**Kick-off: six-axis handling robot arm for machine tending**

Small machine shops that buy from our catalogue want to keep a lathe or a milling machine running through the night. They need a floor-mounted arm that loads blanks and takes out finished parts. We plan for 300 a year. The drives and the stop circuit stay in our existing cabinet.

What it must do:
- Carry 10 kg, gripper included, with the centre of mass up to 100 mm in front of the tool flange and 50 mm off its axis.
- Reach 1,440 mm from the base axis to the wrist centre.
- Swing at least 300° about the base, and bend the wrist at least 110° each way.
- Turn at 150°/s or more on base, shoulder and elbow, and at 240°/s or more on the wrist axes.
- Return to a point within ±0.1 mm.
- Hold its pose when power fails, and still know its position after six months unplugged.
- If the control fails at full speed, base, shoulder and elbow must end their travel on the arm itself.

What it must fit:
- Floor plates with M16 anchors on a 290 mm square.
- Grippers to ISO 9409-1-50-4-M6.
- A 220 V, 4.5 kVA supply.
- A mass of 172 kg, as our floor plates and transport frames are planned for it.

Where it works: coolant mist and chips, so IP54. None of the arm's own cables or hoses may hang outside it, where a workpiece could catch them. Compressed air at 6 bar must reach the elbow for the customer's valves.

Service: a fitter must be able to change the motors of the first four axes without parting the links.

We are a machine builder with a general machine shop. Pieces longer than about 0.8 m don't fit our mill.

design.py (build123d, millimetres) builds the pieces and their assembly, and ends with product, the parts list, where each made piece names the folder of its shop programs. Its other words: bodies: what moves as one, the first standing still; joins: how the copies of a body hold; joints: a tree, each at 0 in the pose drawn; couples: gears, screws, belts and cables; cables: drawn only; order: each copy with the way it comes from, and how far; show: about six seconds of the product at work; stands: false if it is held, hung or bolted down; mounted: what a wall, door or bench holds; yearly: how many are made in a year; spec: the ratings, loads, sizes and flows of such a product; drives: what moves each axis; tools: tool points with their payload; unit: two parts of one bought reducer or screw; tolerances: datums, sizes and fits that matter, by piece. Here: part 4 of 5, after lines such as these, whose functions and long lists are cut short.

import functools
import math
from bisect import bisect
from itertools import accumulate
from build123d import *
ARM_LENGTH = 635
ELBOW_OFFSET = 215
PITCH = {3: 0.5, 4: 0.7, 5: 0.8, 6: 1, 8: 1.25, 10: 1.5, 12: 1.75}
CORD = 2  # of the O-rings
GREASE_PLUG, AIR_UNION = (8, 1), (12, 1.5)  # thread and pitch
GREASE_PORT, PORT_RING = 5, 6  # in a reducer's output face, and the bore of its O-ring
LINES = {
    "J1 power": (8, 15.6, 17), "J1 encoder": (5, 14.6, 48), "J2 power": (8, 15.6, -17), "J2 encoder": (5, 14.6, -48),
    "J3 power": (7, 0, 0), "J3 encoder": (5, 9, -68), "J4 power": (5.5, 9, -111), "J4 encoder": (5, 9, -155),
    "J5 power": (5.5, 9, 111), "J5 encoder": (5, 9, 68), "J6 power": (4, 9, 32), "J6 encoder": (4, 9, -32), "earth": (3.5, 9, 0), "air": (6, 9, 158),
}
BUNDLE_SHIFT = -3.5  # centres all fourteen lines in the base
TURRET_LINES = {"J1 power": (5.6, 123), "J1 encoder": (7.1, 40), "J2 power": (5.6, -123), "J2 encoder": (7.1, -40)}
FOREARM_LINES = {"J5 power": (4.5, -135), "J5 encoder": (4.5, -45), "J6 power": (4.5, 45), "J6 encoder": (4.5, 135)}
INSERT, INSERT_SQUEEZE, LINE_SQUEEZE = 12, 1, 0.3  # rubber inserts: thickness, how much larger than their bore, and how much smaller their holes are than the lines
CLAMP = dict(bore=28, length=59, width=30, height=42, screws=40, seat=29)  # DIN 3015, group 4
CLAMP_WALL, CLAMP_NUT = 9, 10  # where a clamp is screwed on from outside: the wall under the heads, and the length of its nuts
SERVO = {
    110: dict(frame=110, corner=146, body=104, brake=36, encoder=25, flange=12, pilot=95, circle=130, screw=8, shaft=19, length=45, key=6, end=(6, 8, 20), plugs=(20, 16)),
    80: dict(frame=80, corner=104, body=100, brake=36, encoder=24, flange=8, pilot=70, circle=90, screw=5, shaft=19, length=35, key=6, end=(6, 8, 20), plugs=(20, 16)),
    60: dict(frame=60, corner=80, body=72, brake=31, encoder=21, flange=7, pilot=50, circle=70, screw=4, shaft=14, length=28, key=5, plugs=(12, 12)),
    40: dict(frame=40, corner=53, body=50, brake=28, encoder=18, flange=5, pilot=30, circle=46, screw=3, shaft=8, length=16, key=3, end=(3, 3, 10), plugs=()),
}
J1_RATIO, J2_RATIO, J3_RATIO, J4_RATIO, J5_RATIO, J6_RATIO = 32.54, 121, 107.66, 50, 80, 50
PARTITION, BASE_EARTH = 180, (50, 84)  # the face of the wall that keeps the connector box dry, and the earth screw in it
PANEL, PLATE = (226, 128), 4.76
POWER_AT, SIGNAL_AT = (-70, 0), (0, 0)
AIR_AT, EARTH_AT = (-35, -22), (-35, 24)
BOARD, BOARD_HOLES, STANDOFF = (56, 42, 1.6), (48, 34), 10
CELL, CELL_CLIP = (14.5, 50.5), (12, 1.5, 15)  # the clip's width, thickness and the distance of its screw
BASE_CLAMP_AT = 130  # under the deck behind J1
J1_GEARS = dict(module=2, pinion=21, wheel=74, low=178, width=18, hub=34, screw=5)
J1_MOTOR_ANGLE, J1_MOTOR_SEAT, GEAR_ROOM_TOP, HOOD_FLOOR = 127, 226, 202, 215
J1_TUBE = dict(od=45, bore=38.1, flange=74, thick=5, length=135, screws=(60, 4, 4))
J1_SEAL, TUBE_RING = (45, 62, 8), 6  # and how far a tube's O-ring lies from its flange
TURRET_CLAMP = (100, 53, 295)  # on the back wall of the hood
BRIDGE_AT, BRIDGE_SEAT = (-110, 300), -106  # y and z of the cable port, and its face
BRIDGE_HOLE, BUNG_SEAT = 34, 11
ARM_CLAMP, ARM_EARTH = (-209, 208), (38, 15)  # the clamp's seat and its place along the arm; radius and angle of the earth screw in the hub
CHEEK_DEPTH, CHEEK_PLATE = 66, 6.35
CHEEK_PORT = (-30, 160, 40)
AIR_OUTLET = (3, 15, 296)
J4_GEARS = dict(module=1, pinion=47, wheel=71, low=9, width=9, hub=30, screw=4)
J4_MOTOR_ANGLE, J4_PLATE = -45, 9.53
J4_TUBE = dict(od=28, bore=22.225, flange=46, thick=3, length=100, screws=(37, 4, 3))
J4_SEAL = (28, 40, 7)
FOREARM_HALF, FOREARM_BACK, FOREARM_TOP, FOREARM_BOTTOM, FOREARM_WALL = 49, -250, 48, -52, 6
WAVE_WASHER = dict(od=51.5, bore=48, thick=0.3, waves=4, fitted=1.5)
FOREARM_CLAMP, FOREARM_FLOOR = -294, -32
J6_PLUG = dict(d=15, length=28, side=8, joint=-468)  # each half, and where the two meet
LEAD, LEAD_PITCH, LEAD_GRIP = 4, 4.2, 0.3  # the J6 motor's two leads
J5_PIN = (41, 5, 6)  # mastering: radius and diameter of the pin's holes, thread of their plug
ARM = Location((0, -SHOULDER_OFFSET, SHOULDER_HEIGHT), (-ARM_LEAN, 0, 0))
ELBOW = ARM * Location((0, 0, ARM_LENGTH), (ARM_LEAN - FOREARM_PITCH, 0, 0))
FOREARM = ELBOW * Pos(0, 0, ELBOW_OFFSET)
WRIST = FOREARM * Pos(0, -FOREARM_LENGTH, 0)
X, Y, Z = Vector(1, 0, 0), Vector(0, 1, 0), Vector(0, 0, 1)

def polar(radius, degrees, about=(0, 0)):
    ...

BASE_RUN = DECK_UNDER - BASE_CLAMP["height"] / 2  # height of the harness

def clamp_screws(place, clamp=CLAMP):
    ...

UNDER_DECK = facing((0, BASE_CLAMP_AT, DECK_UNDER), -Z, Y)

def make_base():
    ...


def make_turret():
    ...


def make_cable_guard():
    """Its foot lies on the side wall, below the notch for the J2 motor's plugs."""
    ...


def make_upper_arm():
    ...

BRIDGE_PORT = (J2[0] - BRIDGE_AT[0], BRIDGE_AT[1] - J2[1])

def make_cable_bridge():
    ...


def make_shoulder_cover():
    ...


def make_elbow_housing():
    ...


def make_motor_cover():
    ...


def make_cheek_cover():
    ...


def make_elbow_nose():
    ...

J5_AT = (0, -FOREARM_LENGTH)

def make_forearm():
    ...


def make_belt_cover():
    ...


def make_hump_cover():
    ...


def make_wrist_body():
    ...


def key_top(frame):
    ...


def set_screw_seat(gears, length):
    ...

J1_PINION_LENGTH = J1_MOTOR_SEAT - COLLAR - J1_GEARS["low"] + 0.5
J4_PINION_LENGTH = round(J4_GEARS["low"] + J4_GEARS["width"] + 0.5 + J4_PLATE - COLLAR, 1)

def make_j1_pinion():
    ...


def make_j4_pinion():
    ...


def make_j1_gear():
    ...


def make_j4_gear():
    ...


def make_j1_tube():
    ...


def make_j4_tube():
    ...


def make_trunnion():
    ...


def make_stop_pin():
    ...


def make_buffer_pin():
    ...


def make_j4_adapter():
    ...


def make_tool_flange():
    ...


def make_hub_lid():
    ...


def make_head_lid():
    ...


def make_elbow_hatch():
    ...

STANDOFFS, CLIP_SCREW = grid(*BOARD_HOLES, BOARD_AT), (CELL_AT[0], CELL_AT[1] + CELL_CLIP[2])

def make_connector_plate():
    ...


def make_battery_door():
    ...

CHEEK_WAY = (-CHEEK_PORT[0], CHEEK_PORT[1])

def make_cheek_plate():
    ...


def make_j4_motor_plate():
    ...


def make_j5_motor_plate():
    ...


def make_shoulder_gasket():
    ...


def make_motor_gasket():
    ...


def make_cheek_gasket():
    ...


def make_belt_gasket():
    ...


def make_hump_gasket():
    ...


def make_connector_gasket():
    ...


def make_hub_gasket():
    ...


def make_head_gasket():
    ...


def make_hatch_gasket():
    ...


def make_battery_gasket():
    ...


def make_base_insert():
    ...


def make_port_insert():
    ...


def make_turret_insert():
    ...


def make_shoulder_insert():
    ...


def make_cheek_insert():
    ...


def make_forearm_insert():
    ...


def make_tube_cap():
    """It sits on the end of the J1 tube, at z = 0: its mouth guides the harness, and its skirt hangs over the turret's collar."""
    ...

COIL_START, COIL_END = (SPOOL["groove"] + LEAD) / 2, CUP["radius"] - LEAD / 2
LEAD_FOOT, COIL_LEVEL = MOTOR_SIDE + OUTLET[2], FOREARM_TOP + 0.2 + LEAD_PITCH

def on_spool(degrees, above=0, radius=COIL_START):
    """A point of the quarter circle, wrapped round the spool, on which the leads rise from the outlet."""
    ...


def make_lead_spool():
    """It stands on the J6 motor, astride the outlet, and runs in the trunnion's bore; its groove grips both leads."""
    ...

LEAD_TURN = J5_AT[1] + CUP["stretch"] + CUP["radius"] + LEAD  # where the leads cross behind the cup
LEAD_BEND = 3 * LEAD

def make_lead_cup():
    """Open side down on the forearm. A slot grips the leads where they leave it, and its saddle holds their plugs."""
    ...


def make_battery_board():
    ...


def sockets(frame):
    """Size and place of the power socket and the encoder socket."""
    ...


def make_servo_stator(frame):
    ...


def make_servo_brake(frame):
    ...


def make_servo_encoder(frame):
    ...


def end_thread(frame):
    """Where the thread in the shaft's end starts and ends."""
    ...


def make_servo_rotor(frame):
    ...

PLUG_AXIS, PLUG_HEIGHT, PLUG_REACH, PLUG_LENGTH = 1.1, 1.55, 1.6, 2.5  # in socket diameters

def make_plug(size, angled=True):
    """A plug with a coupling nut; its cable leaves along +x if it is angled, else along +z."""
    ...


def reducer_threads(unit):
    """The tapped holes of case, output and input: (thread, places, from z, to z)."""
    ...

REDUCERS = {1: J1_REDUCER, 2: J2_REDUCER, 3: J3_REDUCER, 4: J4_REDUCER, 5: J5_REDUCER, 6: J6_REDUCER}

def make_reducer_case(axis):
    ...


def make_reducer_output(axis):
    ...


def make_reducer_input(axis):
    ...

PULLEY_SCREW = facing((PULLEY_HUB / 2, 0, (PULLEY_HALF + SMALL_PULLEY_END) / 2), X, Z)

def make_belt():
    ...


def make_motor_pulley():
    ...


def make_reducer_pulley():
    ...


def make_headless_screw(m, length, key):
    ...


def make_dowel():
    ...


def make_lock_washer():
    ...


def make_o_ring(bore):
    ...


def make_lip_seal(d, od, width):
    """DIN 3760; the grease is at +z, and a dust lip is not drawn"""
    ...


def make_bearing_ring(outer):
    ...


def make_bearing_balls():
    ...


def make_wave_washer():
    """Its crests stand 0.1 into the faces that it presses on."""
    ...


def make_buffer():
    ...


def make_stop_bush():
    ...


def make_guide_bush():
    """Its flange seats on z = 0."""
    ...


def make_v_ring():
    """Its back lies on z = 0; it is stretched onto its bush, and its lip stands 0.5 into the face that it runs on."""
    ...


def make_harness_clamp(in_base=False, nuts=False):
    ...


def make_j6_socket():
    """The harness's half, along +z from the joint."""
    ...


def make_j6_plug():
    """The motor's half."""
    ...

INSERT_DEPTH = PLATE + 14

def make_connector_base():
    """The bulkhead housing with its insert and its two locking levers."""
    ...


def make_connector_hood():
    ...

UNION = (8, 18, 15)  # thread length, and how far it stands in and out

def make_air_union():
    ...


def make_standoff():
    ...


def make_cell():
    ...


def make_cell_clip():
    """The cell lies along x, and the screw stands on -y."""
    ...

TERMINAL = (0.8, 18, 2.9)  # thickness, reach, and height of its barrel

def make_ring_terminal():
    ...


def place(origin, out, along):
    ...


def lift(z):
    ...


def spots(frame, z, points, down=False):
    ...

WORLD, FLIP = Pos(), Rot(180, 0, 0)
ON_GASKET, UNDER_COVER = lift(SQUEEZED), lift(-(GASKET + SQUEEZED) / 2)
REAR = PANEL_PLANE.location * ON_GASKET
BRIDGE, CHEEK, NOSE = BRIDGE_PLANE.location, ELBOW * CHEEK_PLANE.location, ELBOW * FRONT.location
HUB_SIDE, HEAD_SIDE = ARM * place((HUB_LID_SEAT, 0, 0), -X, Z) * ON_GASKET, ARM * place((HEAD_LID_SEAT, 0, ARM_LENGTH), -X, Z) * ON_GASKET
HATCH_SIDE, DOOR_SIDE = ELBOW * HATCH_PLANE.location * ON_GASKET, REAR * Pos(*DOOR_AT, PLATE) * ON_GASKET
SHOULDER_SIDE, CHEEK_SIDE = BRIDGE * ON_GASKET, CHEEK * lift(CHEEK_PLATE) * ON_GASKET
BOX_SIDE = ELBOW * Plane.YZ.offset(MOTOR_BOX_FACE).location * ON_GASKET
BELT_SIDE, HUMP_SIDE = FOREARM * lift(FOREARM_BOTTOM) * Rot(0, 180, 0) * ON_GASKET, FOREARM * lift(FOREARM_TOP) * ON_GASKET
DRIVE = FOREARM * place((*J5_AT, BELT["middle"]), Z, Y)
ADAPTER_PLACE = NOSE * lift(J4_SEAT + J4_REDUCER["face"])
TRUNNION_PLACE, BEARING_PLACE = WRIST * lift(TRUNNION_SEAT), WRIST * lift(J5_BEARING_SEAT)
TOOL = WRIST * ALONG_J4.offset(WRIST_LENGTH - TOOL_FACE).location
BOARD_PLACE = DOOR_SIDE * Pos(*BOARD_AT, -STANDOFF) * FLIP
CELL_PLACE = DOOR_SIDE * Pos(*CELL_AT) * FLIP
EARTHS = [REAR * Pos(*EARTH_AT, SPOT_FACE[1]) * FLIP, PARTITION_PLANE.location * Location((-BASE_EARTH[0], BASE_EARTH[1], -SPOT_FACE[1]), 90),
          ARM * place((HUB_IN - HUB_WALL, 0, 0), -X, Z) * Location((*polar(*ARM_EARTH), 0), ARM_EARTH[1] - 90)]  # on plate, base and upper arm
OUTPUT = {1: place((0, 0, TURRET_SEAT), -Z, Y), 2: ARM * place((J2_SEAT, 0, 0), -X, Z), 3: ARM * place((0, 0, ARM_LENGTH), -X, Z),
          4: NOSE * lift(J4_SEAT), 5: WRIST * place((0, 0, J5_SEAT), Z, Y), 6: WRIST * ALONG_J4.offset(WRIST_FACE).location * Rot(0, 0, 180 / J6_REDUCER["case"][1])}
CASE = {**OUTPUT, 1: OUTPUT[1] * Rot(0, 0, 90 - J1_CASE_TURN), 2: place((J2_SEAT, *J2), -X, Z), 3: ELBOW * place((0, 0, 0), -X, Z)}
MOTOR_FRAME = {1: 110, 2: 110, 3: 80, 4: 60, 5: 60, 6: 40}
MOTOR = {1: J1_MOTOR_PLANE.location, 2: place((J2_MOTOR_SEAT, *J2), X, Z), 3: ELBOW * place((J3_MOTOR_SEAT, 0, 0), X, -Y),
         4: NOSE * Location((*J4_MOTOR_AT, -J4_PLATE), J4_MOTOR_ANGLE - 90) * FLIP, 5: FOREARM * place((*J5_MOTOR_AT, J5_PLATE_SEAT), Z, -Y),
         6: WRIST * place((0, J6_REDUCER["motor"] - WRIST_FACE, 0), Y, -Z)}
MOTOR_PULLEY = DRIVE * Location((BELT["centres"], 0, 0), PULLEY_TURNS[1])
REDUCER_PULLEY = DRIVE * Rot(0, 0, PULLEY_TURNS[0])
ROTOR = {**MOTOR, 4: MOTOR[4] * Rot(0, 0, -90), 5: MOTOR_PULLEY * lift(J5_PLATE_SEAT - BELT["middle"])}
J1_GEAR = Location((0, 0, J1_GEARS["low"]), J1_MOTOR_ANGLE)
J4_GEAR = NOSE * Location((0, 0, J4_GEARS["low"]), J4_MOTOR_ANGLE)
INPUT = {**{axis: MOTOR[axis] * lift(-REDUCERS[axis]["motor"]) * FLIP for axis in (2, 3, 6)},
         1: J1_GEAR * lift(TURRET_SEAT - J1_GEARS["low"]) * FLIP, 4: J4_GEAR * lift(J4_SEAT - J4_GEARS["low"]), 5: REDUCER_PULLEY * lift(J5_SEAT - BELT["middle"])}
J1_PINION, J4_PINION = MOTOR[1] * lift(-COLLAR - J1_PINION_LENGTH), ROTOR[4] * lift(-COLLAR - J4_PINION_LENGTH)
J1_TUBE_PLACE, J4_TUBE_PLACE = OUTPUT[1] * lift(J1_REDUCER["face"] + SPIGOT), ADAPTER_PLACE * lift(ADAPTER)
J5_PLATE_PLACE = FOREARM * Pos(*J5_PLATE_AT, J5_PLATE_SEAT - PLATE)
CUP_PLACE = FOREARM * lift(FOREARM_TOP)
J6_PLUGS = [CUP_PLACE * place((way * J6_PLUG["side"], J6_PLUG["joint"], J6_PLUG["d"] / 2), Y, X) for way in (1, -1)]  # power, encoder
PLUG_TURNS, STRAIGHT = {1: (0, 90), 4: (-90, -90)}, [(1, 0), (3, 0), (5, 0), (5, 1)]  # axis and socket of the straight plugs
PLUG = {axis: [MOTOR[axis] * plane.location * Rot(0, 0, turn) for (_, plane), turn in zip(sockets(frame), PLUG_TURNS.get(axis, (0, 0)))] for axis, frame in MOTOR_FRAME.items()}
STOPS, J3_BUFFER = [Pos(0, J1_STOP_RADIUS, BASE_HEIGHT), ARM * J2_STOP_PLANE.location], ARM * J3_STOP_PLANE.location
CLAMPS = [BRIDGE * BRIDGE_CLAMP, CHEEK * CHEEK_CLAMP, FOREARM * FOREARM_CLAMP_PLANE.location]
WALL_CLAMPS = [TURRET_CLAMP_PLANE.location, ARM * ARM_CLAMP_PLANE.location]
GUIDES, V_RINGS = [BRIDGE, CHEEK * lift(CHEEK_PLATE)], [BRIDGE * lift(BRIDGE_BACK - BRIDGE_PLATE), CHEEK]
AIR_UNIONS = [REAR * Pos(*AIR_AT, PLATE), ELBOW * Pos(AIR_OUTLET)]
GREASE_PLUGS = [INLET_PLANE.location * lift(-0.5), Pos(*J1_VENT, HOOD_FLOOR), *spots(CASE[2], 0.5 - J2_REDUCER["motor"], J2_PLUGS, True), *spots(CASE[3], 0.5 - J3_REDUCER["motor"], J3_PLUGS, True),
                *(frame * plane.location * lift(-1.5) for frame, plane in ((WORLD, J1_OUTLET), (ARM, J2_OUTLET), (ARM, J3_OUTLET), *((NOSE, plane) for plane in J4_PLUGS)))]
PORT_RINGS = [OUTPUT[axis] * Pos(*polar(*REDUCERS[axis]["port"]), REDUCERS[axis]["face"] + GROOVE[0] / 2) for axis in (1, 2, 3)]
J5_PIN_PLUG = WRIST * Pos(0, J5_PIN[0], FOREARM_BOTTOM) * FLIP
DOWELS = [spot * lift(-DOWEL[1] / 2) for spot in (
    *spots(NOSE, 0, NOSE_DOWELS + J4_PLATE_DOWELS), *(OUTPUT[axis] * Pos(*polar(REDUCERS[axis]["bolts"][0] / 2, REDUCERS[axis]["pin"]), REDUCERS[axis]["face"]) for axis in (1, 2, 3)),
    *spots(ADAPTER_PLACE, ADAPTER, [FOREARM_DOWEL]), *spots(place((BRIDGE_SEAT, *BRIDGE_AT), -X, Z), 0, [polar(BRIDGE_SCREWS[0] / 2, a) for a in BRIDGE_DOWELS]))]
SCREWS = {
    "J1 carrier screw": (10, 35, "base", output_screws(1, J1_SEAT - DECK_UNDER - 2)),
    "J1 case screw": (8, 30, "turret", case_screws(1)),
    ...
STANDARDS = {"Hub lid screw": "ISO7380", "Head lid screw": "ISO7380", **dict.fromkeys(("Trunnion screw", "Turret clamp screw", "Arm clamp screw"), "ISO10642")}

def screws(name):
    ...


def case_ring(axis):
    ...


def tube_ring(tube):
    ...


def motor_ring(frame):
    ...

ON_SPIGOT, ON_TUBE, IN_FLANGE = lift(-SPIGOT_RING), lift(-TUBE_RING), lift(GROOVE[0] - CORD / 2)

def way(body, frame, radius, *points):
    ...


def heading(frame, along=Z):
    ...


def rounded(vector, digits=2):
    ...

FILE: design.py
def strand(trunk, offset):
    """The way of one cable of a bundle, which keeps its place in it through every bend."""
    legs = [(b[1] - a[1]).normalized() for a, b in zip(trunk, trunk[1:])]
    corners = [(trunk[0][0], trunk[0][1] + offset, trunk[0][2])]
    for (body, point, radius), before, after in zip(trunk[1:], legs, legs[1:]):
        inward = (after - before * after.dot(before)).normalized()
        corners.append((body, point + offset - before * (offset.dot(before + after) / before.dot(before + after)), radius - offset.dot(inward)))
        offset = offset.rotate(Axis((0, 0, 0), before.cross(after)), before.get_angle(after))
    return corners + [(trunk[-1][0], trunk[-1][1] + offset, trunk[-1][2])]


def cable(d, corners, finish="black rubber"):
    """Straights and arcs, as points with their directions."""
    legs = [(b[1] - a[1]).normalized() for a, b in zip(corners, corners[1:])]
    through = [(*corners[0][:2], legs[0])]
    for (body, point, radius), before, after in zip(corners[1:], legs, legs[1:]):
        half = math.radians(before.get_angle(after)) / 2
        through.append((body, point - before * (radius * math.tan(half)), before))
        if half > 0.3:
            through.append((body, point + (after - before).normalized() * (radius / math.cos(half) - radius), (before + after).normalized()))
        if half > 0.01:
            through.append((body, point + after * (radius * math.tan(half)), after))
    through.append((*corners[-1][:2], legs[-1]))
    return {"d": d, "finish": finish, "through": [[body, rounded(point), rounded(along, 4)] for body, point, along in through]}


def across(trunk, leg, frame):
    """Where an insert lies on one of the trunk's straights, about the origin of frame, turned as the bundle is there."""
    start, run = trunk[leg][1], (trunk[leg + 1][1] - trunk[leg][1]).normalized()
    side = strand(trunk, X)[leg][1] - start
    return place(frame.position, run, side - run * side.dot(run)) * lift(-INSERT / 2)


BEND, CLAMPED = 28, CLAMP["height"] / 2  # of the bundle's centre line: its radius, and its height in a clamp
PORT, ARM_RUN, J6_RUN = CHEEK_PORT[:2], ARM_CLAMP[0] + CLAMPED, FOREARM_TOP + J6_PLUG["d"] / 2
TRUNK = [*way("base", WORLD, 26, (BUNDLE_SHIFT, PARTITION + 24, BASE_RUN)), *way("base", WORLD, 42, (BUNDLE_SHIFT, 0, BASE_RUN)), *way("turret", WORLD, 32, (BUNDLE_SHIFT, 0, 272), (-48, *BRIDGE_AT)),
         *way("turret", BRIDGE, BEND, (*BRIDGE_PORT, CLAMPED), (0, 0, CLAMPED)), *way("arm", ARM, 32, (ARM_RUN, 0, 0)), *way("arm", ARM, 150, (ARM_RUN, 0, 262), (-76, 0, 510)), *way("arm", ARM, BEND, (-68, 0, ARM_LENGTH)),
         *way("elbow", CHEEK, BEND, (0, 0, CHEEK_PLATE + CLAMPED), (*CHEEK_WAY, CHEEK_PLATE + CLAMPED)), *way("elbow", ELBOW, 22, (-72, *PORT))]
TURRET_RUN = (TURRET_CLAMP[0], TURRET_CLAMP[1] - CLAMPED)
TURRET_TRUNK = way("turret", WORLD, 30, (*TURRET_RUN, 244), (*TURRET_RUN, 356), (44, TURRET_RUN[1] - 8, 356), (9, 0, 252))  # both of these are listed from their clamp backward
J4_TRUNK = [*way("forearm", FOREARM, 150, (0, -338, FOREARM_FLOOR + CLAMPED), (0, -262, FOREARM_FLOOR + CLAMPED), (0, -205, 0)), *way("elbow", ELBOW, 22, (0, 24, ELBOW_OFFSET), (-66, 24, ELBOW_OFFSET))]
MOTOR_BODY = {1: "turret", 2: "turret", 3: "elbow", 4: "elbow", 5: "forearm", 6: "wrist"}

BASE_INSERTS = [across(TRUNK, 0, Pos(0, y, BASE_RUN)) for y in (BASE_CLAMP_AT, PARTITION - INSERT / 2 - 2)]  # in the clamp, and as the partition's bung
PORT_INSERT = across(TRUNK, 3, Pos(BRIDGE_SEAT + BUNG_SEAT / 2, *BRIDGE_AT))
SHOULDER_INSERTS = [across(TRUNK, leg, clamp * lift(CLAMPED)) for leg, clamp in ((4, CLAMPS[0]), (6, WALL_CLAMPS[1]))]
CHEEK_INSERT, TURRET_INSERT = across(TRUNK, 10, CLAMPS[1] * lift(CLAMPED)), across(TURRET_TRUNK, 0, WALL_CLAMPS[0] * lift(CLAMPED))
FOREARM_INSERT = across(J4_TRUNK, 0, CLAMPS[2] * lift(CLAMPED))


def along(trunk, insert, at):
    """The strand through the hole at (radius, angle) of the insert on the trunk's first straight."""
    return strand(trunk, heading(insert, Vector(polar(*at))))


def from_base(line, at, depth=INSERT_DEPTH - PLATE):
    """From the connector plate along the trunk."""
    return way("base", REAR, 26, (*at, -depth), (*at, -46)) + along(TRUNK, BASE_INSERTS[0], LINES[line][1:])


def to_plug(axis, which, straight, radius):
    size = SERVO[MOTOR_FRAME[axis]]["plugs"][which]
    end, out = (Z * PLUG_LENGTH * size, Z) if (axis, which) in STRAIGHT else (Vector(PLUG_REACH, 0, PLUG_AXIS) * size, X)
    return way(MOTOR_BODY[axis], PLUG[axis][which], radius, end + out * straight, end)


def motor_cable(axis, which):
    """which: 0 for power and brake, 1 for the encoder."""
    line = f"J{axis} {('power', 'encoder')[which]}"
    d = LINES[line][0]
    corners, bend = from_base(line, ((POWER_AT, SIGNAL_AT)[which][0], CONTACTS[which][axis - 1])), 3 * d + 1
    if axis <= 2:
        corners = corners[:4] + way("turret", WORLD, 30, (corners[3][1].X, corners[3][1].Y, 252))
        *corners, (_, low, _) = corners + along(TURRET_TRUNK, TURRET_INSERT, TURRET_LINES[line])[-2::-1]
        corners += way("turret", WORLD, bend, (low.X, low.Y, TURRET_TAILS[line][0][2]), *TURRET_TAILS[line]) + to_plug(axis, which, ((63, 36), (27, 79))[axis - 1][which], bend)
    elif axis == 3:
        corners += way("elbow", ELBOW, bend, *([(25, -24, 126), (60, 76, 70), (62, 108, 0)], [(25, -36, 108), (60, 56, 62)])[which]) + to_plug(3, which, (26, 104)[which], bend)
    elif axis == 4:
        corners += way("elbow", ELBOW, bend, *([(-62, -46, 246)], [(-80, -34, 262)])[which]) + to_plug(4, which, (40, 52)[which], bend)
    else:
        *corners, (_, front, _) = corners + along(J4_TRUNK, FOREARM_INSERT, FOREARM_LINES[line])[::-1]
        side = 1 - 2 * which
        if axis == 5:
            corners += [("forearm", front, bend)] + way("forearm", FOREARM, bend, *([(-29, -338, 50), (-29, -302, 50)], [(24, -338, 26), (24, -308, 44)])[which]) + to_plug(5, which, (27, 21)[which], bend)
        else:
            end = J6_PLUG["joint"] + J6_PLUG["length"]
            corners += [("forearm", front + heading(FOREARM, Y * 20), bend)] + way("forearm", FOREARM, bend, (37 * side, -350, -18), (37 * side, end + 14, 12),
                                                                                   *((J6_PLUG["side"] * side, y, z) for y, z in ((end + 14, 20), (end + 14, J6_RUN), (end, J6_RUN))))
    return cable(d, corners, ("#d9731a rubber", "#2f8a4a rubber")[which] if axis != 2 else "black rubber")


def j6_lead(which):
    """The motor's own: up the spool's groove, twice round in the cup, and out to its plug."""
    above, x, start = LEAD_PITCH * (0.5 - which), J6_PLUG["side"] * (1 - 2 * which), math.degrees((COIL_LEVEL - LEAD_FOOT) / COIL_START) - 90

    def coil(share):
        return Vector(*polar(COIL_START + (COIL_END - COIL_START) * share, start + (720 - start) * share), COIL_LEVEL + above)

    def rise(share):
        return on_spool(90 * share, above)

    through = [[body, rounded((WRIST * Pos(curve(share))).position), rounded(heading(WRIST, curve(share + 0.001) - curve(share)).normalized(), 4)]
               for body, curve, shares in (("wrist", rise, [k / 4 for k in range(5)]), ("forearm", coil, [k / 12 for k in range(2, 12)])) for share in shares]
    tail = cable(LEAD, way("forearm", FOREARM, LEAD_BEND - 0.01, (COIL_END, J5_AT[1], COIL_LEVEL + above), (COIL_END, LEAD_TURN, COIL_LEVEL + above), (x, LEAD_TURN, J6_RUN), (x, J6_PLUG["joint"] - J6_PLUG["length"], J6_RUN)))
    return {**tail, "through": through + tail["through"]}


CONTACTS = [(3, -6, 28, -24, -17, 35), (5, -35, 30, -11, 35, -17)]  # where each axis's cable leaves the two inserts
TURRET_TAILS = {"J1 power": [(52, -52, 234)], "J1 encoder": [(24, 46, 222)], "J2 power": [(50, -110, 252), (2, -200, 300)], "J2 encoder": [(104, -24, 258), (46, -166, 268), (22, -212, 308)]}
AIR_HOSE = cable(LINES["air"][0], from_base("air", AIR_AT, UNION[1] - PLATE) + way("elbow", ELBOW, 20, (-42, -12, 236), (*AIR_OUTLET[:2], 236), (*AIR_OUTLET[:2], AIR_OUTLET[2] - UNION[1])), "blue plastic")
CELL_SOCKET, ENCODER_SOCKET = (0, 15), (0, -11)  # on the board
CELL_LEAD = cable(2.5, way("base", CELL_PLACE, 8, (-CELL[1] / 2, 0, 8.75), (-CELL[1] / 2 - 9, 0, 8.75), (-CELL[1] / 2 - 9, -10, 34)) + way("base", BOARD_PLACE, 8, (*CELL_SOCKET, 24), (*CELL_SOCKET, BOARD[2])), "red plastic")
BACKUP_LEAD = cable(4, way("base", BOARD_PLACE, 13, (*ENCODER_SOCKET, BOARD[2]), (*ENCODER_SOCKET, 40)) + way("base", REAR, 13, (11, 30, -46), (11, 30, PLATE - INSERT_DEPTH)), "grey plastic")


def to_terminal(body, frame, *points):
    return way(body, frame, 11, *points, (0, TERMINAL[1] + 12, TERMINAL[2]), (0, TERMINAL[1], TERMINAL[2]))


def from_earth_contact(u, v, depth):
    return way("base", REAR, 11, (POWER_AT[0] + u, v, PLATE - INSERT_DEPTH), (POWER_AT[0] + u, v, -depth))


ARM_CORE = from_base("earth", (POWER_AT[0] + 9, -1))[:9]  # it leaves the bundle beyond the arm's clamp, and runs back to the hub
EARTH_WIRES = [cable(LINES["earth"][0], corners[::-1], "#9ab82a plastic") for corners in (
    from_earth_contact(11, -10, 27) + to_terminal("base", EARTHS[0], (0, TERMINAL[1] + 12, 27)),
    from_earth_contact(-11, 35, 50) + to_terminal("base", EARTHS[1]),
    ARM_CORE + [("arm", ARM_CORE[-1][1] + heading(ARM, Z * 244), 11)] + way("arm", ARM, 11, (-166, 42, 236), (-166, 42, 104)) + to_terminal("arm", EARTHS[2], (0, TERMINAL[1] + 12, 30)))]


if __name__ == "__main__":
    assembly = Compound(children=[
        WORLD * make_base(),  # Base-1
        WORLD * make_turret(),  # Turret-1
        WORLD * make_cable_guard(),  # Cable guard-1
        ARM * make_upper_arm(),  # Upper arm-1
        ELBOW * make_elbow_housing(),  # Elbow housing-1
        NOSE * make_elbow_nose(),  # Elbow nose-1
        FOREARM * make_forearm(),  # Forearm-1
        WRIST * make_wrist_body(),  # Wrist body-1
        TOOL * make_tool_flange(),  # Tool flange-1
        BRIDGE * make_cable_bridge(),  # Cable bridge-1
        SHOULDER_SIDE * make_shoulder_cover(),  # Shoulder cover-1
        BOX_SIDE * make_motor_cover(),  # Motor cover-1
        CHEEK * make_cheek_plate(),  # Cheek plate-1
        CHEEK_SIDE * make_cheek_cover(),  # Cheek cover-1
        BELT_SIDE * make_belt_cover(),  # Belt cover-1
        HUMP_SIDE * make_hump_cover(),  # Hump cover-1
        SHOULDER_SIDE * UNDER_COVER * make_shoulder_gasket(),  # Shoulder gasket-1
        BOX_SIDE * UNDER_COVER * make_motor_gasket(),  # Motor gasket-1
        CHEEK_SIDE * UNDER_COVER * make_cheek_gasket(),  # Cheek gasket-1
        BELT_SIDE * UNDER_COVER * make_belt_gasket(),  # Belt gasket-1
        HUMP_SIDE * UNDER_COVER * make_hump_gasket(),  # Hump gasket-1
        REAR * UNDER_COVER * make_connector_gasket(),  # Connector gasket-1
        HUB_SIDE * make_hub_lid(),  # Hub lid-1
        HUB_SIDE * UNDER_COVER * make_hub_gasket(),  # Hub gasket-1
        HEAD_SIDE * UNDER_COVER * make_head_gasket(),  # Head gasket-1
        HATCH_SIDE * make_elbow_hatch(),  # Elbow hatch-1
        HATCH_SIDE * UNDER_COVER * make_hatch_gasket(),  # Hatch gasket-1
        DOOR_SIDE * make_battery_door(),  # Battery door-1
        DOOR_SIDE * UNDER_COVER * make_battery_gasket(),  # Battery gasket-1
        HEAD_SIDE * make_head_lid(),  # Head lid-1
        REAR * make_connector_plate(),  # Connector plate-1
        BOARD_PLACE * make_battery_board(),  # Battery board-1
        J1_GEAR * make_j1_gear(),  # J1 gear-1
        J1_PINION * make_j1_pinion(),  # J1 pinion-1
        J1_TUBE_PLACE * make_j1_tube(),  # J1 tube-1
        J4_GEAR * make_j4_gear(),  # J4 gear-1
        J4_PINION * make_j4_pinion(),  # J4 pinion-1
        J4_TUBE_PLACE * make_j4_tube(),  # J4 tube-1
        ADAPTER_PLACE * make_j4_adapter(),  # J4 adapter-1
        NOSE * lift(-J4_PLATE) * make_j4_motor_plate(),  # J4 motor plate-1
        J5_PLATE_PLACE * make_j5_motor_plate(),  # J5 motor plate-1
        TRUNNION_PLACE * make_trunnion(),  # Trunnion-1
        *[spot * make_stop_pin() for spot in STOPS],  # Stop pin
        J3_BUFFER * make_buffer_pin(),  # Buffer pin-1
        J1_TUBE_PLACE * lift(-J1_TUBE["length"]) * FLIP * make_tube_cap(),  # Tube cap-1
        WRIST * make_lead_spool(),  # Lead spool-1
        CUP_PLACE * make_lead_cup(),  # Lead cup-1
        *[spot * make_base_insert() for spot in BASE_INSERTS],  # Base insert
        TURRET_INSERT * make_turret_insert(),  # Turret insert-1
        PORT_INSERT * make_port_insert(),  # Port insert-1
        *[spot * make_shoulder_insert() for spot in SHOULDER_INSERTS],  # Shoulder insert
        CHEEK_INSERT * make_cheek_insert(),  # Cheek insert-1
        FOREARM_INSERT * make_forearm_insert(),  # Forearm insert-1
        CASE[1] * make_reducer_case(1),  # J1 reducer case-1
        OUTPUT[1] * make_reducer_output(1),  # J1 reducer output-1
        INPUT[1] * make_reducer_input(1),  # J1 reducer input-1
        CASE[2] * make_reducer_case(2),  # J2 reducer case-1
        OUTPUT[2] * make_reducer_output(2),  # J2 reducer output-1
        INPUT[2] * make_reducer_input(2),  # J2 reducer input-1
        CASE[3] * make_reducer_case(3),  # J3 reducer case-1
        OUTPUT[3] * make_reducer_output(3),  # J3 reducer output-1
        INPUT[3] * make_reducer_input(3),  # J3 reducer input-1
        CASE[4] * make_reducer_case(4),  # J4 reducer case-1
        OUTPUT[4] * make_reducer_output(4),  # J4 reducer output-1
        INPUT[4] * make_reducer_input(4),  # J4 reducer input-1
        CASE[5] * make_reducer_case(5),  # J5 reducer case-1
        OUTPUT[5] * make_reducer_output(5),  # J5 reducer output-1
        INPUT[5] * make_reducer_input(5),  # J5 reducer input-1
        CASE[6] * make_reducer_case(6),  # J6 reducer case-1
        OUTPUT[6] * make_reducer_output(6),  # J6 reducer output-1
        INPUT[6] * make_reducer_input(6),  # J6 reducer input-1
        *[MOTOR[axis] * make_servo_stator(110) for axis in (1, 2)],  # Motor 2 kW stator
        *[MOTOR[axis] * make_servo_brake(110) for axis in (1, 2)],  # Motor 2 kW brake
        *[MOTOR[axis] * make_servo_encoder(110) for axis in (1, 2)],  # Motor 2 kW encoder
        *[ROTOR[axis] * make_servo_rotor(110) for axis in (1, 2)],  # Motor 2 kW rotor
        MOTOR[3] * make_servo_stator(80),  # Motor 1 kW stator-1
        MOTOR[3] * make_servo_brake(80),  # Motor 1 kW brake-1
        MOTOR[3] * make_servo_encoder(80),  # Motor 1 kW encoder-1
        ROTOR[3] * make_servo_rotor(80),  # Motor 1 kW rotor-1
        *[MOTOR[axis] * make_servo_stator(60) for axis in (4, 5)],  # Motor 400 W stator
        *[MOTOR[axis] * make_servo_brake(60) for axis in (4, 5)],  # Motor 400 W brake
        *[MOTOR[axis] * make_servo_encoder(60) for axis in (4, 5)],  # Motor 400 W encoder
        *[ROTOR[axis] * make_servo_rotor(60) for axis in (4, 5)],  # Motor 400 W rotor
        MOTOR[6] * make_servo_stator(40),  # Motor 100 W stator-1
        MOTOR[6] * make_servo_brake(40),  # Motor 100 W brake-1
        MOTOR[6] * make_servo_encoder(40),  # Motor 100 W encoder-1
        ROTOR[6] * make_servo_rotor(40),  # Motor 100 W rotor-1
        *[PLUG[axis][0] * make_plug(20, angled=False) for axis in (1, 3)],  # Power plug
        PLUG[2][0] * make_plug(20),  # J2 power plug-1
        *[PLUG[axis][1] * make_plug(16) for axis in (1, 2, 3)],  # Encoder plug
        PLUG[4][0] * make_plug(12),  # J4 power plug-1
        PLUG[4][1] * make_plug(12),  # J4 encoder plug-1
        PLUG[5][0] * make_plug(12, angled=False),  # J5 power plug-1
        PLUG[5][1] * make_plug(12, angled=False),  # J5 encoder plug-1
        J6_PLUGS[0] * make_j6_socket(),  # J6 power socket-1
        J6_PLUGS[0] * make_j6_plug(),  # J6 power plug-1
        J6_PLUGS[1] * make_j6_socket(),  # J6 encoder socket-1
        J6_PLUGS[1] * make_j6_plug(),  # J6 encoder plug-1
        DRIVE * make_belt(),  # Belt-1
        MOTOR_PULLEY * make_motor_pulley(),  # Motor pulley-1
        REDUCER_PULLEY * make_reducer_pulley(),  # Reducer pulley-1
        BEARING_PLACE * make_bearing_ring(True),  # J5 bearing outer ring-1
        BEARING_PLACE * make_bearing_ring(False),  # J5 bearing inner ring-1
        BEARING_PLACE * make_bearing_balls(),  # J5 bearing balls-1
        BEARING_PLACE * lift(-WAVE_WASHER["fitted"]) * make_wave_washer(),  # Wave washer-1
        lift(GEAR_ROOM_TOP + J1_SEAL[2]) * FLIP * make_lip_seal(*J1_SEAL),  # J1 lip seal-1
        NOSE * lift(-J4_SEAL[2]) * make_lip_seal(*J4_SEAL),  # J4 lip seal-1
        CASE[1] * ON_SPIGOT * make_o_ring(case_ring(1)),  # J1 case O-ring-1
        CASE[2] * ON_SPIGOT * make_o_ring(case_ring(2)),  # J2 case O-ring-1
        CASE[3] * ON_SPIGOT * make_o_ring(case_ring(3)),  # J3 case O-ring-1
        CASE[4] * ON_SPIGOT * make_o_ring(case_ring(4)),  # J4 case O-ring-1
        J1_TUBE_PLACE * ON_TUBE * make_o_ring(tube_ring(J1_TUBE)),  # J1 tube O-ring-1
        J4_TUBE_PLACE * ON_TUBE * make_o_ring(tube_ring(J4_TUBE)),  # J4 tube O-ring-1
        *[MOTOR[axis] * IN_FLANGE * make_o_ring(motor_ring(110)) for axis in (1, 2)],  # Motor 2 kW O-ring
        MOTOR[3] * IN_FLANGE * make_o_ring(motor_ring(80)),  # Motor 1 kW O-ring-1
        MOTOR[4] * IN_FLANGE * make_o_ring(motor_ring(60)),  # Motor 400 W O-ring-1
        *[spot * make_o_ring(PORT_RING) for spot in PORT_RINGS],  # Port O-ring
        J1_PINION * set_screw_seat(J1_GEARS, J1_PINION_LENGTH).location * lift(key_top(110) + 5 - J1_GEARS["hub"] / 2) * make_headless_screw(5, 5, 2.5),  # J1 set screw, thread lock-1
        J4_PINION * set_screw_seat(J4_GEARS, J4_PINION_LENGTH).location * make_headless_screw(4, 6, 2),  # Set screw, thread lock-1
        MOTOR_PULLEY * PULLEY_SCREW.location * make_headless_screw(4, 6, 2),  # Set screw, thread lock-2
        *[spot * make_headless_screw(GREASE_PLUG[0], 8, 4) for spot in GREASE_PLUGS],  # Grease plug
        *[spot * make_dowel() for spot in DOWELS],  # Dowel
        J5_PIN_PLUG * make_headless_screw(J5_PIN[2], 6, 3),  # Mastering plug-1
        J3_BUFFER * make_buffer(),  # Buffer-1
        *[spot * make_stop_bush() for spot in STOPS],  # Stop bush
        *[spot * make_harness_clamp() for spot in CLAMPS],  # Harness clamp
        *[spot * make_harness_clamp(nuts=True) for spot in WALL_CLAMPS],  # Wall clamp
        UNDER_DECK.location * make_harness_clamp(in_base=True),  # Base clamp-1
        *[spot * make_guide_bush() for spot in GUIDES],  # Guide bush
        *[spot * make_v_ring() for spot in V_RINGS],  # V-ring
        REAR * Pos(*POWER_AT, PLATE) * make_connector_base(),  # Power connector base-1
        REAR * Pos(*POWER_AT, PLATE) * make_connector_hood(),  # Power connector hood-1
        REAR * Pos(*SIGNAL_AT, PLATE) * make_connector_base(),  # Signal connector base-1
        REAR * Pos(*SIGNAL_AT, PLATE) * make_connector_hood(),  # Signal connector hood-1
        *[spot * make_air_union() for spot in AIR_UNIONS],  # Air union
        *[spot * make_standoff() for spot in spots(DOOR_SIDE, 0, STANDOFFS, True)],  # Standoff
        CELL_PLACE * Pos(0, 0, CELL[0] / 2 + CELL_CLIP[1]) * Rot(0, -90, 0) * make_cell(),  # Cell-1
        CELL_PLACE * make_cell_clip(),  # Cell clip-1
        *[spot * make_ring_terminal() for spot in EARTHS],  # Earth terminal
        *[spot * lift(TERMINAL[0]) * make_lock_washer() for spot in EARTHS],  # Spring lock washer
        *screws("J1 carrier screw"),  # J1 carrier screw
        *screws("J1 case screw"),  # J1 case screw
        *screws("J1 gear screw, thread lock"),  # J1 gear screw, thread lock
        *screws("J1 tube screw"),  # J1 tube screw
        *screws("J1 motor screw"),  # J1 motor screw
        *screws("J1 stop screw, thread lock"),  # J1 stop screw, thread lock
        *screws("J2 case screw"),  # J2 case screw
        *screws("J2 carrier screw"),  # J2 carrier screw
        *screws("J2 motor screw"),  # J2 motor screw
        *screws("J2 stop screw, thread lock"),  # J2 stop screw, thread lock
        *screws("J3 buffer screw, thread lock"),  # J3 buffer screw, thread lock
        *screws("J2 end screw, thread lock"),  # J2 end screw, thread lock
        *screws("J3 end screw, thread lock"),  # J3 end screw, thread lock
        *screws("J6 end screw, thread lock"),  # J6 end screw, thread lock
        *screws("J3 case screw"),  # J3 case screw
        *screws("J3 carrier screw"),  # J3 carrier screw
        *screws("J3 motor screw"),  # J3 motor screw
        *screws("Nose screw"),  # Nose screw
        *screws("J4 case screw"),  # J4 case screw
        *screws("J4 output screw, thread lock"),  # J4 output screw, thread lock
        *screws("J4 gear screw, thread lock"),  # J4 gear screw, thread lock
        *screws("J4 tube screw"),  # J4 tube screw
        *screws("J4 motor screw, thread lock"),  # J4 motor screw, thread lock
        *screws("J4 plate screw"),  # J4 plate screw
        *screws("Forearm screw"),  # Forearm screw
        *screws("J5 case screw"),  # J5 case screw
        *screws("J5 output screw"),  # J5 output screw
        *screws("J5 pulley screw, thread lock"),  # J5 pulley screw, thread lock
        *screws("J5 motor screw"),  # J5 motor screw
        *screws("J5 plate screw"),  # J5 plate screw
        *screws("Trunnion screw"),  # Trunnion screw
        *screws("J6 case screw"),  # J6 case screw
        *screws("J6 motor screw"),  # J6 motor screw
        *screws("Tool flange screw, thread lock"),  # Tool flange screw, thread lock
        *screws("Lead cup screw"),  # Lead cup screw
        *screws("Forearm clamp screw"),  # Forearm clamp screw
        *screws("Turret clamp screw"),  # Turret clamp screw
        *screws("Guard screw"),  # Guard screw
        *screws("Arm clamp screw"),  # Arm clamp screw
        *screws("Hatch screw"),  # Hatch screw
        *screws("Door screw"),  # Door screw
        *screws("Hub lid screw"),  # Hub lid screw
        *screws("Head lid screw"),  # Head lid screw
        *screws("Bridge screw"),  # Bridge screw
        *screws("Bridge clamp screw"),  # Bridge clamp screw
        *screws("Shoulder cover screw"),  # Shoulder cover screw
        *screws("Cheek plate screw, thread lock"),  # Cheek plate screw, thread lock
        *screws("Cheek clamp screw"),  # Cheek clamp screw
        *screws("Cheek cover screw"),  # Cheek cover screw
        *screws("Motor cover screw"),  # Motor cover screw
        *screws("Belt cover screw"),  # Belt cover screw
        *screws("Hump cover screw"),  # Hump cover screw
        *screws("Hump nose screw"),  # Hump nose screw
        *screws("Connector plate screw"),  # Connector plate screw
        *screws("Connector screw"),  # Connector screw
        *screws("Board screw"),  # Board screw
        *screws("Base clamp screw"),  # Base clamp screw
        *screws("Clip screw"),  # Clip screw
        *screws("Plate earth screw"),  # Plate earth screw
        *screws("Base earth screw"),  # Base earth screw
        *screws("Arm earth screw"),  # Arm earth screw
    ])


# ======== The product

ORANGE = "#e0661e paint"
IRON, LIGHT_ALLOY, MILD, GEAR_STEEL = "ductile iron", "aluminium A356", "mild steel S235", "case-hardening steel 16MnCr5"  # A356 leaves the foundry in the T6 temper
WROUGHT, SHAFT_STEEL, TOUGH_STEEL, NITRILE, NYLON = "aluminium 6061-T6", "steel C45", "alloy steel 42CrMo4", "rubber NBR", "PA12"
MADE = {
    **dict.fromkeys(("Base", "Turret", "Upper arm"), (IRON, ORANGE)),
    **dict.fromkeys(("Elbow housing", "Elbow nose", "Forearm", "Wrist body", "Cable bridge", "Shoulder cover", "Motor cover", "Cheek cover", "Belt cover", "Hump cover"), (LIGHT_ALLOY, ORANGE)),
    **dict.fromkeys(("Hub lid", "Head lid", "Cheek plate", "Connector plate", "Battery door", "Elbow hatch", "Cable guard"), (MILD, ORANGE)),
    **dict.fromkeys(("J1 gear", "J1 pinion", "J4 gear", "J4 pinion"), (GEAR_STEEL, "steel")),
    **dict.fromkeys(("J4 tube", "Trunnion"), (SHAFT_STEEL, "steel")),
    **{f"{name} gasket": (NITRILE, "black rubber") for name in ("Shoulder", "Motor", "Cheek", "Belt", "Hump", "Connector", "Hub", "Head", "Hatch", "Battery")},
    **{f"{name} insert": (NITRILE, "black rubber") for name in ("Base", "Turret", "Port", "Shoulder", "Cheek", "Forearm")},
    **dict.fromkeys(("Tube cap", "Lead spool", "Lead cup"), (NYLON, "dark grey plastic")),
    "J1 tube": (SHAFT_STEEL, "blackened steel"), **dict.fromkeys(("Stop pin", "Buffer pin"), (TOUGH_STEEL, "blackened steel")),
    "Tool flange": (TOUGH_STEEL, "steel"), "J4 adapter": (WROUGHT, ORANGE), "J4 motor plate": (WROUGHT, "aluminium"),
    "J5 motor plate": (MILD, "zinc steel"), "Battery board": ("FR4", "green plastic"),
}

# name, what is bought, grams of stator, brake, encoder and rotor
MOTORS = {
    110: ("Motor 2 kW", "AC servo motor 2 kW 220 V, 6.4 N m at 3000 rpm, 5000 rpm at most, 110 frame, IP65 with shaft seal, 23-bit absolute encoder, thermistor, 24 V brake 10 N m", (4400, 1300, 300, 1600)),
    80: ("Motor 1 kW", "AC servo motor 1 kW 220 V, 3.2 N m at 3000 rpm, 5000 rpm at most, 80 frame, IP65 with shaft seal, 23-bit absolute encoder, thermistor, 24 V brake 4 N m", (2000, 700, 200, 800)),
    60: ("Motor 400 W", "AC servo motor 400 W 220 V, 1.27 N m at 3000 rpm, 5000 rpm at most, 60 frame, IP65 with shaft seal, 23-bit absolute encoder, thermistor, 24 V brake 1.5 N m", (900, 400, 100, 350)),
    40: ("Motor 100 W", "AC servo motor 100 W 220 V, 0.32 N m at 3000 rpm, 5000 rpm at most, 40 frame, IP65 with shaft seal, 23-bit absolute encoder, thermistor, 24 V brake 0.38 N m", (300, 170, 40, 110)),
}
# what is bought, grams of case, output and input, finish of the case
GEARBOXES = {
    1: (f"hollow cycloidal reducer size 50C, {J1_RATIO} to 1, 490 N m, angular contact main bearings", (6400, 6500, 1700), "#77797d paint"),
    2: (f"cycloidal reducer size 60N, {J2_RATIO} to 1, 600 N m, angular contact main bearings", (4500, 4000, 400), "#303134 paint"),
    3: (f"cycloidal reducer size 25N, {J3_RATIO} to 1, 245 N m, angular contact main bearings", (2200, 1300, 300), "#8e8f94 paint"),
    4: (f"hollow strain wave reducer size 25, {J4_RATIO} to 1, 39 N m, crossed roller bearing", (1350, 450, 250), "steel"),
    5: (f"flat strain wave reducer size 20, {J5_RATIO} to 1, 24 N m, crossed roller bearing", (340, 180, 90), "steel"),
    6: (f"flat strain wave reducer size 17, {J6_RATIO} to 1, 11 N m, crossed roller bearing", (260, 310, 20), "#26272a paint"),
}
MOTOR_PARTS, REDUCER_PARTS = ("stator", "brake", "encoder", "rotor"), ("case", "output", "input")
MOTOR_FINISH = ("#7b7e84 paint", "#1d1e21 paint", "#aab2bd plastic", "steel")


def thread(male, d, start, end, frame=WORLD, pitch=None):
    return {"male": male, "d": d, "pitch": pitch or PITCH[d], "from": rounded((frame * Pos(*start)).position), "to": rounded((frame * Pos(*end)).position)}


def bought(name, material, finish, grams, *threads, **more):
    return {"bought": name, "material": material, "finish": finish, "grams": grams, **({"threads": list(threads)} if threads else {}), **more}


def motor_threads(frame, part):
    if part == "rotor":
        return [thread(False, SERVO[frame]["end"][0], *((0, 0, z) for z in end_thread(frame)))] if "end" in SERVO[frame] else []
    return [thread(True, size, (0, 0, 2), (0, 0, 0.6 * size), plane.location, 1) for (size, plane), owner in zip(sockets(frame), ("stator", "encoder")) if owner == part]


def plug_entry(name, size, grams):
    return bought(f"{name}, keyed, IP67, M{size}x1 coupling nut", "zinc", "#b9bec6 paint", grams, thread(False, size, (0, 0, 2.5), (0, 0, 0.6 * size), pitch=1))


BEARING = "thin section bearing 40 x 52 x 7, radial, sealed, 3.4 kN"
HEAVY_DUTY = {kind: f"heavy-duty connector size 16B, {poles} and earth, crimp contacts, coding pins, bulkhead housing with levers and top-entry hood"
              for kind, poles in (("Power", "modular, 6 poles 40 A 690 V, 20 poles 16 A 500 V"), ("Signal", "72 poles 10 A 250 V"))}
IN_LINE = {kind: f"round in-line connector pair 15 across, {poles}, keyed, IP67" for kind, poles in (("power", "5 poles and earth, 8 A 630 V"), ("encoder", "8 poles and screen, 2 A 30 V"))}
PIECES = {
    **{name: {"folder": name.lower().replace(" ", "_"), "material": material, "finish": finish} for name, (material, finish) in MADE.items()},
    **{f"{name} {part}": bought(what, "steel", finish, grams, *motor_threads(frame, part)) for frame, (name, what, masses) in MOTORS.items() for part, finish, grams in zip(MOTOR_PARTS, MOTOR_FINISH, masses)},
    **{f"J{axis} reducer {part}": bought(what, "steel", finish if part == "case" else "blackened steel", grams,
                                         *(thread(False, m, (*p, top), (*p, end)) for m, points, top, end in reducer_threads(REDUCERS[axis])[part] for p in points))
       for axis, (what, masses, finish) in GEARBOXES.items() for part, grams in zip(REDUCER_PARTS, masses)},
    **{name: {"bought": f"{STANDARDS.get(name, 'ISO4762')} M{m}x{length}", "finish": "blackened steel"} for name, (m, length, _, _) in SCREWS.items()},
    **{f"J{axis} case O-ring": {"bought": f"ORING {case_ring(axis)}x{CORD}"} for axis in (1, 2, 3, 4)},
    **{f"{name} tube O-ring": {"bought": f"ORING {tube_ring(tube)}x{CORD}"} for name, tube in (("J1", J1_TUBE), ("J4", J4_TUBE))},
    **{f"{MOTORS[frame][0]} O-ring": {"bought": f"ORING {motor_ring(frame)}x{CORD}"} for frame in (110, 80, 60)},
    "Port O-ring": {"bought": f"ORING {PORT_RING}x{CORD}"},
    "Power plug": plug_entry("power plug, 6 poles, 30 A, straight", 20, 70), "J2 power plug": plug_entry("power plug, 6 poles, 30 A, angled", 20, 70), "Encoder plug": plug_entry("encoder plug, 9 poles, angled", 16, 45),
    **{f"J{axis} {kind} plug": plug_entry(f"{kind} plug, {poles}, {form}", 12, 20) for axis, form in ((4, "angled"), (5, "straight")) for kind, poles in (("power", "5 poles and earth, 8 A"), ("encoder", "8 poles"))},
    **{f"J6 {kind} {half}": bought(what, "PA6", "black plastic", 6) for kind, what in IN_LINE.items() for half in ("socket", "plug")},
    "Belt": bought("timing belt HTD 3M, 3 mm pitch, 9 wide, endless, 450 long, 150 teeth", "rubber", "black rubber", 9, flexible=True),
    "Motor pulley": bought("timing pulley HTD 3M, 32 teeth, 9 mm belt, bore 14, keyway", "aluminium 6061", "aluminium", 34, thread(False, 4, (0, 0, 0), (0, 0, -5.7), PULLEY_SCREW.location)),
    "Reducer pulley": bought("timing pulley HTD 3M, 40 teeth, 9 mm belt, bore 10, four screw holes", "aluminium 6061", "aluminium", 30),
    "J5 bearing outer ring": bought(BEARING, "bearing steel", "ground steel", 15.1), "J5 bearing inner ring": bought(BEARING, "bearing steel", "ground steel", 13.3),
    "J5 bearing balls": bought(BEARING, "steel balls in a brass cage", "brass", 3.5),
    "Wave washer": bought("wave spring washer for a 52 mm bearing seat, 51.5 x 48 x 0.3, free height 3.5", "spring steel", "blackened steel", 0.65, flexible=True),
    "J1 lip seal": bought("rotary shaft seal 45 x 62 x 8, type AS, nbr", "rubber", "black rubber", 25), "J4 lip seal": bought("rotary shaft seal 28 x 40 x 7, type A, nbr", "rubber", "black rubber", 11),
    "J1 set screw, thread lock": {"bought": "ISO4026 M5x5"}, "Set screw, thread lock": {"bought": "ISO4026 M4x6"}, "Mastering plug": {"bought": "ISO4026 M6x6"}, "Dowel": {"bought": "ISO2338 6x16"},
    "Spring lock washer": bought("spring lock washer M4, DIN 127 B, 4.1 x 7.6 x 0.9", "zinc steel", "zinc steel", 0.19),
    "Grease plug": bought("taper screw plug DIN906 M8x1, steel, hexagon socket 4", "steel", "blackened steel", 2.5, thread(True, GREASE_PLUG[0], (0, 0, 0), (0, 0, -8), pitch=GREASE_PLUG[1])),
    "Buffer": bought("polyurethane bush 30 x 20 x 22, 92 Shore A", "rubber", "#c8561a rubber", 10),
    "Stop bush": bought("polyurethane bush 56 x 28 x 30, 92 Shore A", "rubber", "#c8561a rubber", 66),
    "Harness clamp": bought("cable clamp DIN 3015, 28 mm", "PA6", "black plastic", 55), "Base clamp": bought("cable clamp DIN 3015, 38 mm", "PA6", "black plastic", 85),
    "Wall clamp": bought("cable clamp DIN 3015, 28 mm, with tapped plate M6", "PA6", "black plastic", 90,
                         *(thread(False, 6, (*p, CLAMP["height"] - CLAMP_NUT), (*p, CLAMP["height"])) for p in clamp_screws(WORLD))),
    "Guide bush": bought("flanged plain bush 35 x 39 x 26, flange 47, plastic", "POM", "dark grey plastic", 10),
    "V-ring": bought("V-ring 40 A, for a shaft of 38 to 43, nbr", "rubber", "black rubber", 4),
    **{f"{kind} connector {half}": bought(what, "aluminium", "#d4d8dc paint", grams) for kind, what in HEAVY_DUTY.items() for half, grams in (("base", 280), ("hood", 330))},
    "Air union": bought("push-in bulkhead union M12x1.5, 6 mm tube, 10 bar", "brass", "nickel", 28, thread(True, AIR_UNION[0], (0, 0, 0), (0, 0, -UNION[0]), pitch=AIR_UNION[1])),
    "Standoff": bought("hexagon standoff M3 x 10, male-female, 5.5 across flats, brass", "brass", "brass", 2, thread(True, 3, (0, 0, 0), (0, 0, -4)), thread(False, 3, (0, 0, STANDOFF), (0, 0, STANDOFF - 6))),
    "Cell": bought("lithium thionyl chloride primary cell ER14505, 3.6 V 2.4 Ah, with lead and plug", "steel", "#5b3f8f plastic", 19),
    "Cell clip": bought("P-clip for 14.5 mm, band 12 wide, rubber-lined steel, M4", "steel", "zinc steel", 8),
    "Earth terminal": bought("ring terminal M4, 2.5 mm2", "copper", "tin", 1.5),
}


def copies(*names):
    """All copies of a screw; the only copy, or the one named, of anything else."""
    return [copy for name in names for copy in ([f"{name}-{k + 1}" for k in range(len(SCREWS[name][3]))] if name in SCREWS else [name if name.rpartition("-")[2].isdigit() or name[0] == "@" else f"{name}-1"])]


def several(name, *numbers):
    return [f"{name}-{k}" for k in numbers]


def motor(axis, *parts):
    return [f"{MOTORS[MOTOR_FRAME[axis]][0]} {part}-{2 if axis in (2, 5) else 1}" for part in parts or MOTOR_PARTS]


def reducer(axis, *parts):
    return [f"J{axis} reducer {part}-1" for part in parts or REDUCER_PARTS]


def plugs(axis):
    return [("Power plug-1", "J2 power plug-1", "Power plug-2")[axis - 1], f"Encoder plug-{axis}"] if axis <= 3 else [f"J{axis} power plug-1", f"J{axis} encoder plug-1"]


PINS, ARM_PINS, BRIDGE_PINS = several("Dowel", 1, 2, 3, 4), several("Dowel", 6, 7), several("Dowel", 9, 10)
J6_PAIRS = [f"J6 {kind} {half}-1" for kind in IN_LINE for half in ("socket", "plug")]
FIXED = ("stator", "brake", "encoder")
BODIES = {
    "base": ["Base", "Base clamp", "J1 tube", "J1 tube O-ring", *reducer(1, "output")],
    "turret": ["Turret", "Cable guard", "Cable bridge", "Shoulder cover", "Shoulder gasket", "Harness clamp-1", "J1 lip seal", "J1 case O-ring", "J2 case O-ring", *several("Grease plug", 1, 2, 3, 4),
               "Wall clamp-1", "Turret insert", "Port insert", "Shoulder insert-1", "Guide bush-1", "V-ring-1", *BRIDGE_PINS,
               *(copy for axis in (1, 2) for copy in (*reducer(axis, "case"), *motor(axis, *FIXED, "O-ring"), *plugs(axis)))],
    "arm": ["Upper arm", "Hub lid", "Head lid", "Hub gasket", "Head gasket", "Stop pin-2", "Stop bush-2", "Buffer pin", "Buffer", "Wall clamp-2", "Shoulder insert-2", "Earth terminal-3", "Spring lock washer-3",
            *several("Grease plug", 8, 9), *several("Port O-ring", 2, 3), *ARM_PINS, *reducer(2, "output"), *reducer(3, "output")],
    "elbow": ["Elbow housing", "Elbow nose", "Motor cover", "Cheek plate", "Cheek cover", "Harness clamp-2", "Air union-2", "J4 motor plate", "J4 lip seal", "J3 case O-ring", "J4 case O-ring",
              "Motor gasket", "Cheek gasket", "Elbow hatch", "Hatch gasket", "Cheek insert", "Guide bush-2", "V-ring-2", *several("Grease plug", 5, 6, 10, 11), *PINS,
              *(copy for axis in (3, 4) for copy in (*reducer(axis, "case"), *motor(axis, *FIXED, "O-ring"), *plugs(axis)))],
    "forearm": ["Forearm", "J4 adapter", "J4 tube", "J4 tube O-ring", *J6_PAIRS, "Lead cup", "Harness clamp-3", "Forearm insert", "Dowel-8", "Mastering plug",
                "Belt cover", "Belt gasket", "Hump cover", "Hump gasket", "J5 motor plate", "Trunnion", "J5 bearing inner ring", "Belt", *reducer(4, "output"), *reducer(5, "case"), *motor(5, *FIXED), *plugs(5)],
    "wrist": ["Wrist body", "Lead spool", "Wave washer", "J5 bearing outer ring", "J5 bearing balls", *reducer(5, "output"), *reducer(6, "case"), *motor(6, *FIXED)],
    "flange": ["Tool flange", *reducer(6, "output")],
    "J1 input": ["J1 gear", *reducer(1, "input")], "J1 rotor": ["J1 pinion", "J1 set screw, thread lock", *motor(1, "rotor")],
    "J4 input": ["J4 gear", *reducer(4, "input")], "J4 rotor": ["J4 pinion", "Set screw, thread lock-1", *motor(4, "rotor")],
    "J5 input": ["Reducer pulley", *reducer(5, "input")], "J5 rotor": ["Motor pulley", "Set screw, thread lock-2", *motor(5, "rotor")],
    **{f"J{axis} rotor": [*reducer(axis, "input"), *motor(axis, "rotor")] for axis in (2, 3, 6)},
}


def hinge(name, on, moves, frame, along=Z, **more):
    return {"name": name, "type": "hinge", "on": on, "moves": moves, "at": rounded(frame.position, 4), "axis": rounded(heading(frame, along), 6), **more}


def put(names, frame=None, along=Z, travel=0, **more):
    step = {"put": copies(*([names] if isinstance(names, str) else names)), **more}
    return step if frame is None else {**step, "from": rounded(heading(frame, along), 6), "travel": travel}


def screw_in(*names):
    return [put(name, SCREWS[name][3][0], Z, SCREWS[name][1] + 2) for name in names]


def group(name, *steps):
    return {"group": name, "steps": [step for entry in steps for step in (entry if isinstance(entry, list) else [entry])]}


def sealed(part, o_ring):
    return [put(part), put(o_ring, in_place="opened")]  # the ring is stretched over into its groove


def sealed_reducer(axis):
    """A reducer with its O-ring."""
    return sealed(reducer(axis, "case", "output") if "servo" in REDUCERS[axis] else reducer(axis), f"J{axis} case O-ring")


def with_input(axis):
    return [put(reducer(axis, "input"), MOTOR[axis], -Z, 45), *screw_in(f"J{axis} end screw, thread lock")]


def sealed_motor(axis):
    return [put(motor(axis)), put(motor(axis, "O-ring"), MOTOR[axis], -Z, 50)]


def close(name, frame, travel, lid="cover"):
    return [put(f"{name} gasket", frame, Z, travel), put(f"{name} {lid}", frame, Z, travel), *screw_in(f"{name} {lid} screw")]


def plug_in(axis):
    return put(plugs(axis), PLUG[axis][0], Z, 11)


def grease_plugs(*numbers):
    return [put(f"Grease plug-{k}", GREASE_PLUGS[k - 1], Z, 12) for k in numbers]


def end_stop(k):
    return [put(f"Stop bush-{k}", STOPS[k - 1], Z, 10), put(f"Stop pin-{k}", STOPS[k - 1], Z, 65), *screw_in(f"J{k} stop screw, thread lock")]


def lined(name, clamp, insert, frame):
    return group(name, put(clamp), put(insert, frame, Z, 25))


def guide(k):
    return [put(f"Guide bush-{k}", GUIDES[k - 1], Z, 28), put(f"V-ring-{k}", GUIDES[k - 1], -Z, 22)]


def earth(k, name):
    return [put(f"Earth terminal-{k}", EARTHS[k - 1], Z, 10), put(f"Spring lock washer-{k}", EARTHS[k - 1], Z, 10), *screw_in(f"{name} earth screw")]


def led_in(names, frame, *moves):
    return {"put": copies(*([names] if isinstance(names, str) else names)), "path": [rounded(heading(frame, Vector(move))) for move in moves]}


# The dowels of J1, J2 and J3 are pressed into the bare castings and slide into the reducers, so no press force passes a main bearing
# Grease, and the liquid gasket under the J4 motor plate and the J4 adapter, go in with their pieces and are not drawn
# Plugs, inserts and clamps are put with the pieces that hold them, simplified. In the shop the finished harness is drawn in from the base, one plug after another and the largest first:
# J2's power plug needs 36 of the J1 tube's 38, the others at most 29 of the bridge's 34, and those of J5 and J6 16 of the J4 tube's 22. Then the inserts are laid round it and the clamps closed.
ORDER = group(
    "robot",
    put("Base"), put("Dowel-5", WORLD, Z, 10), grease_plugs(7), end_stop(1), put("Port O-ring-1", WORLD, Z, 10),
    [group(f"J{axis} tube", sealed(f"J{axis} tube", f"J{axis} tube O-ring")) for axis in (1, 4)],
    group("J1 reducer", sealed_reducer(1), put("J1 gear", WORLD, Z, 10), screw_in("J1 gear screw, thread lock"), put("@J1 tube", WORLD, -Z, 140), screw_in("J1 tube screw")),
    lined("turret clamp", "Wall clamp-1", "Turret insert", TURRET_INSERT),
    group("turret", put("Turret"), put("J1 lip seal", WORLD, -Z, 70), put("@J1 reducer", WORLD, -Z, 90), screw_in("J1 case screw"), grease_plugs(1, 2, 3, 4), put(BRIDGE_PINS, WORLD, -X, 12),
          led_in("Tube cap", WORLD, Z * 30, (45, -21, 0), Z * 230), led_in("@turret clamp", WORLD, (-20, -25, 0), (0, 0, 220)), screw_in("Turret clamp screw")),
    put("@turret", WORLD, Z, 90), screw_in("J1 carrier screw"),
    group("J1 motor", sealed_motor(1), put("J1 pinion", WORLD, -Z, 45), put("J1 set screw, thread lock", MOTOR[1], X, 8)),
    put("@J1 motor", WORLD, Z, 280), screw_in("J1 motor screw"), plug_in(1),
    group("J2 reducer", sealed_reducer(2)), put("@J2 reducer", WORLD, -X, 80), screw_in("J2 case screw"),
    group("J2 motor", sealed_motor(2), with_input(2)), put("@J2 motor", WORLD, X, 240), screw_in("J2 motor screw"), plug_in(2),
    lined("arm clamp", "Wall clamp-2", "Shoulder insert-2", SHOULDER_INSERTS[1]),
    group("upper arm", put("Upper arm"), put(ARM_PINS, WORLD, X, 10), end_stop(2), put("Buffer", WORLD, X, 30), put("Buffer pin", WORLD, X, 50), screw_in("J3 buffer screw, thread lock"),
          grease_plugs(8, 9), put(several("Port O-ring", 2, 3), WORLD, X, 10), earth(3, "Arm"),
          led_in("@arm clamp", ARM, (4, 0, 0), (0, 0, -ARM_CLAMP[1]), (-80, 0, 0)), screw_in("Arm clamp screw")),
    put("@upper arm", WORLD, -X, 150), screw_in("J2 carrier screw"),
    group("J4 reducer", sealed_reducer(4), put("J4 gear", NOSE, -Z, 10), screw_in("J4 gear screw, thread lock")),
    group("J4 motor", sealed_motor(4), put("J4 pinion", NOSE, Z, 30), put("Set screw, thread lock-1", ROTOR[4], X, 8)),
    group("J4 drive", put("J4 motor plate"), put("J4 lip seal", NOSE, Z, 12)),
    group("nose", put("Elbow nose"), put(PINS, NOSE, -Z, 12), grease_plugs(10, 11), put("@J4 reducer", NOSE, Z, 70), screw_in("J4 case screw"), put("J4 adapter", NOSE, Z, 10), screw_in("J4 output screw, thread lock"),
          put("Dowel-8", NOSE, Z, 10), put("@J4 drive", NOSE, -Z, 25), screw_in("J4 plate screw"), put("@J4 tube", NOSE, Z, 110), screw_in("J4 tube screw")),
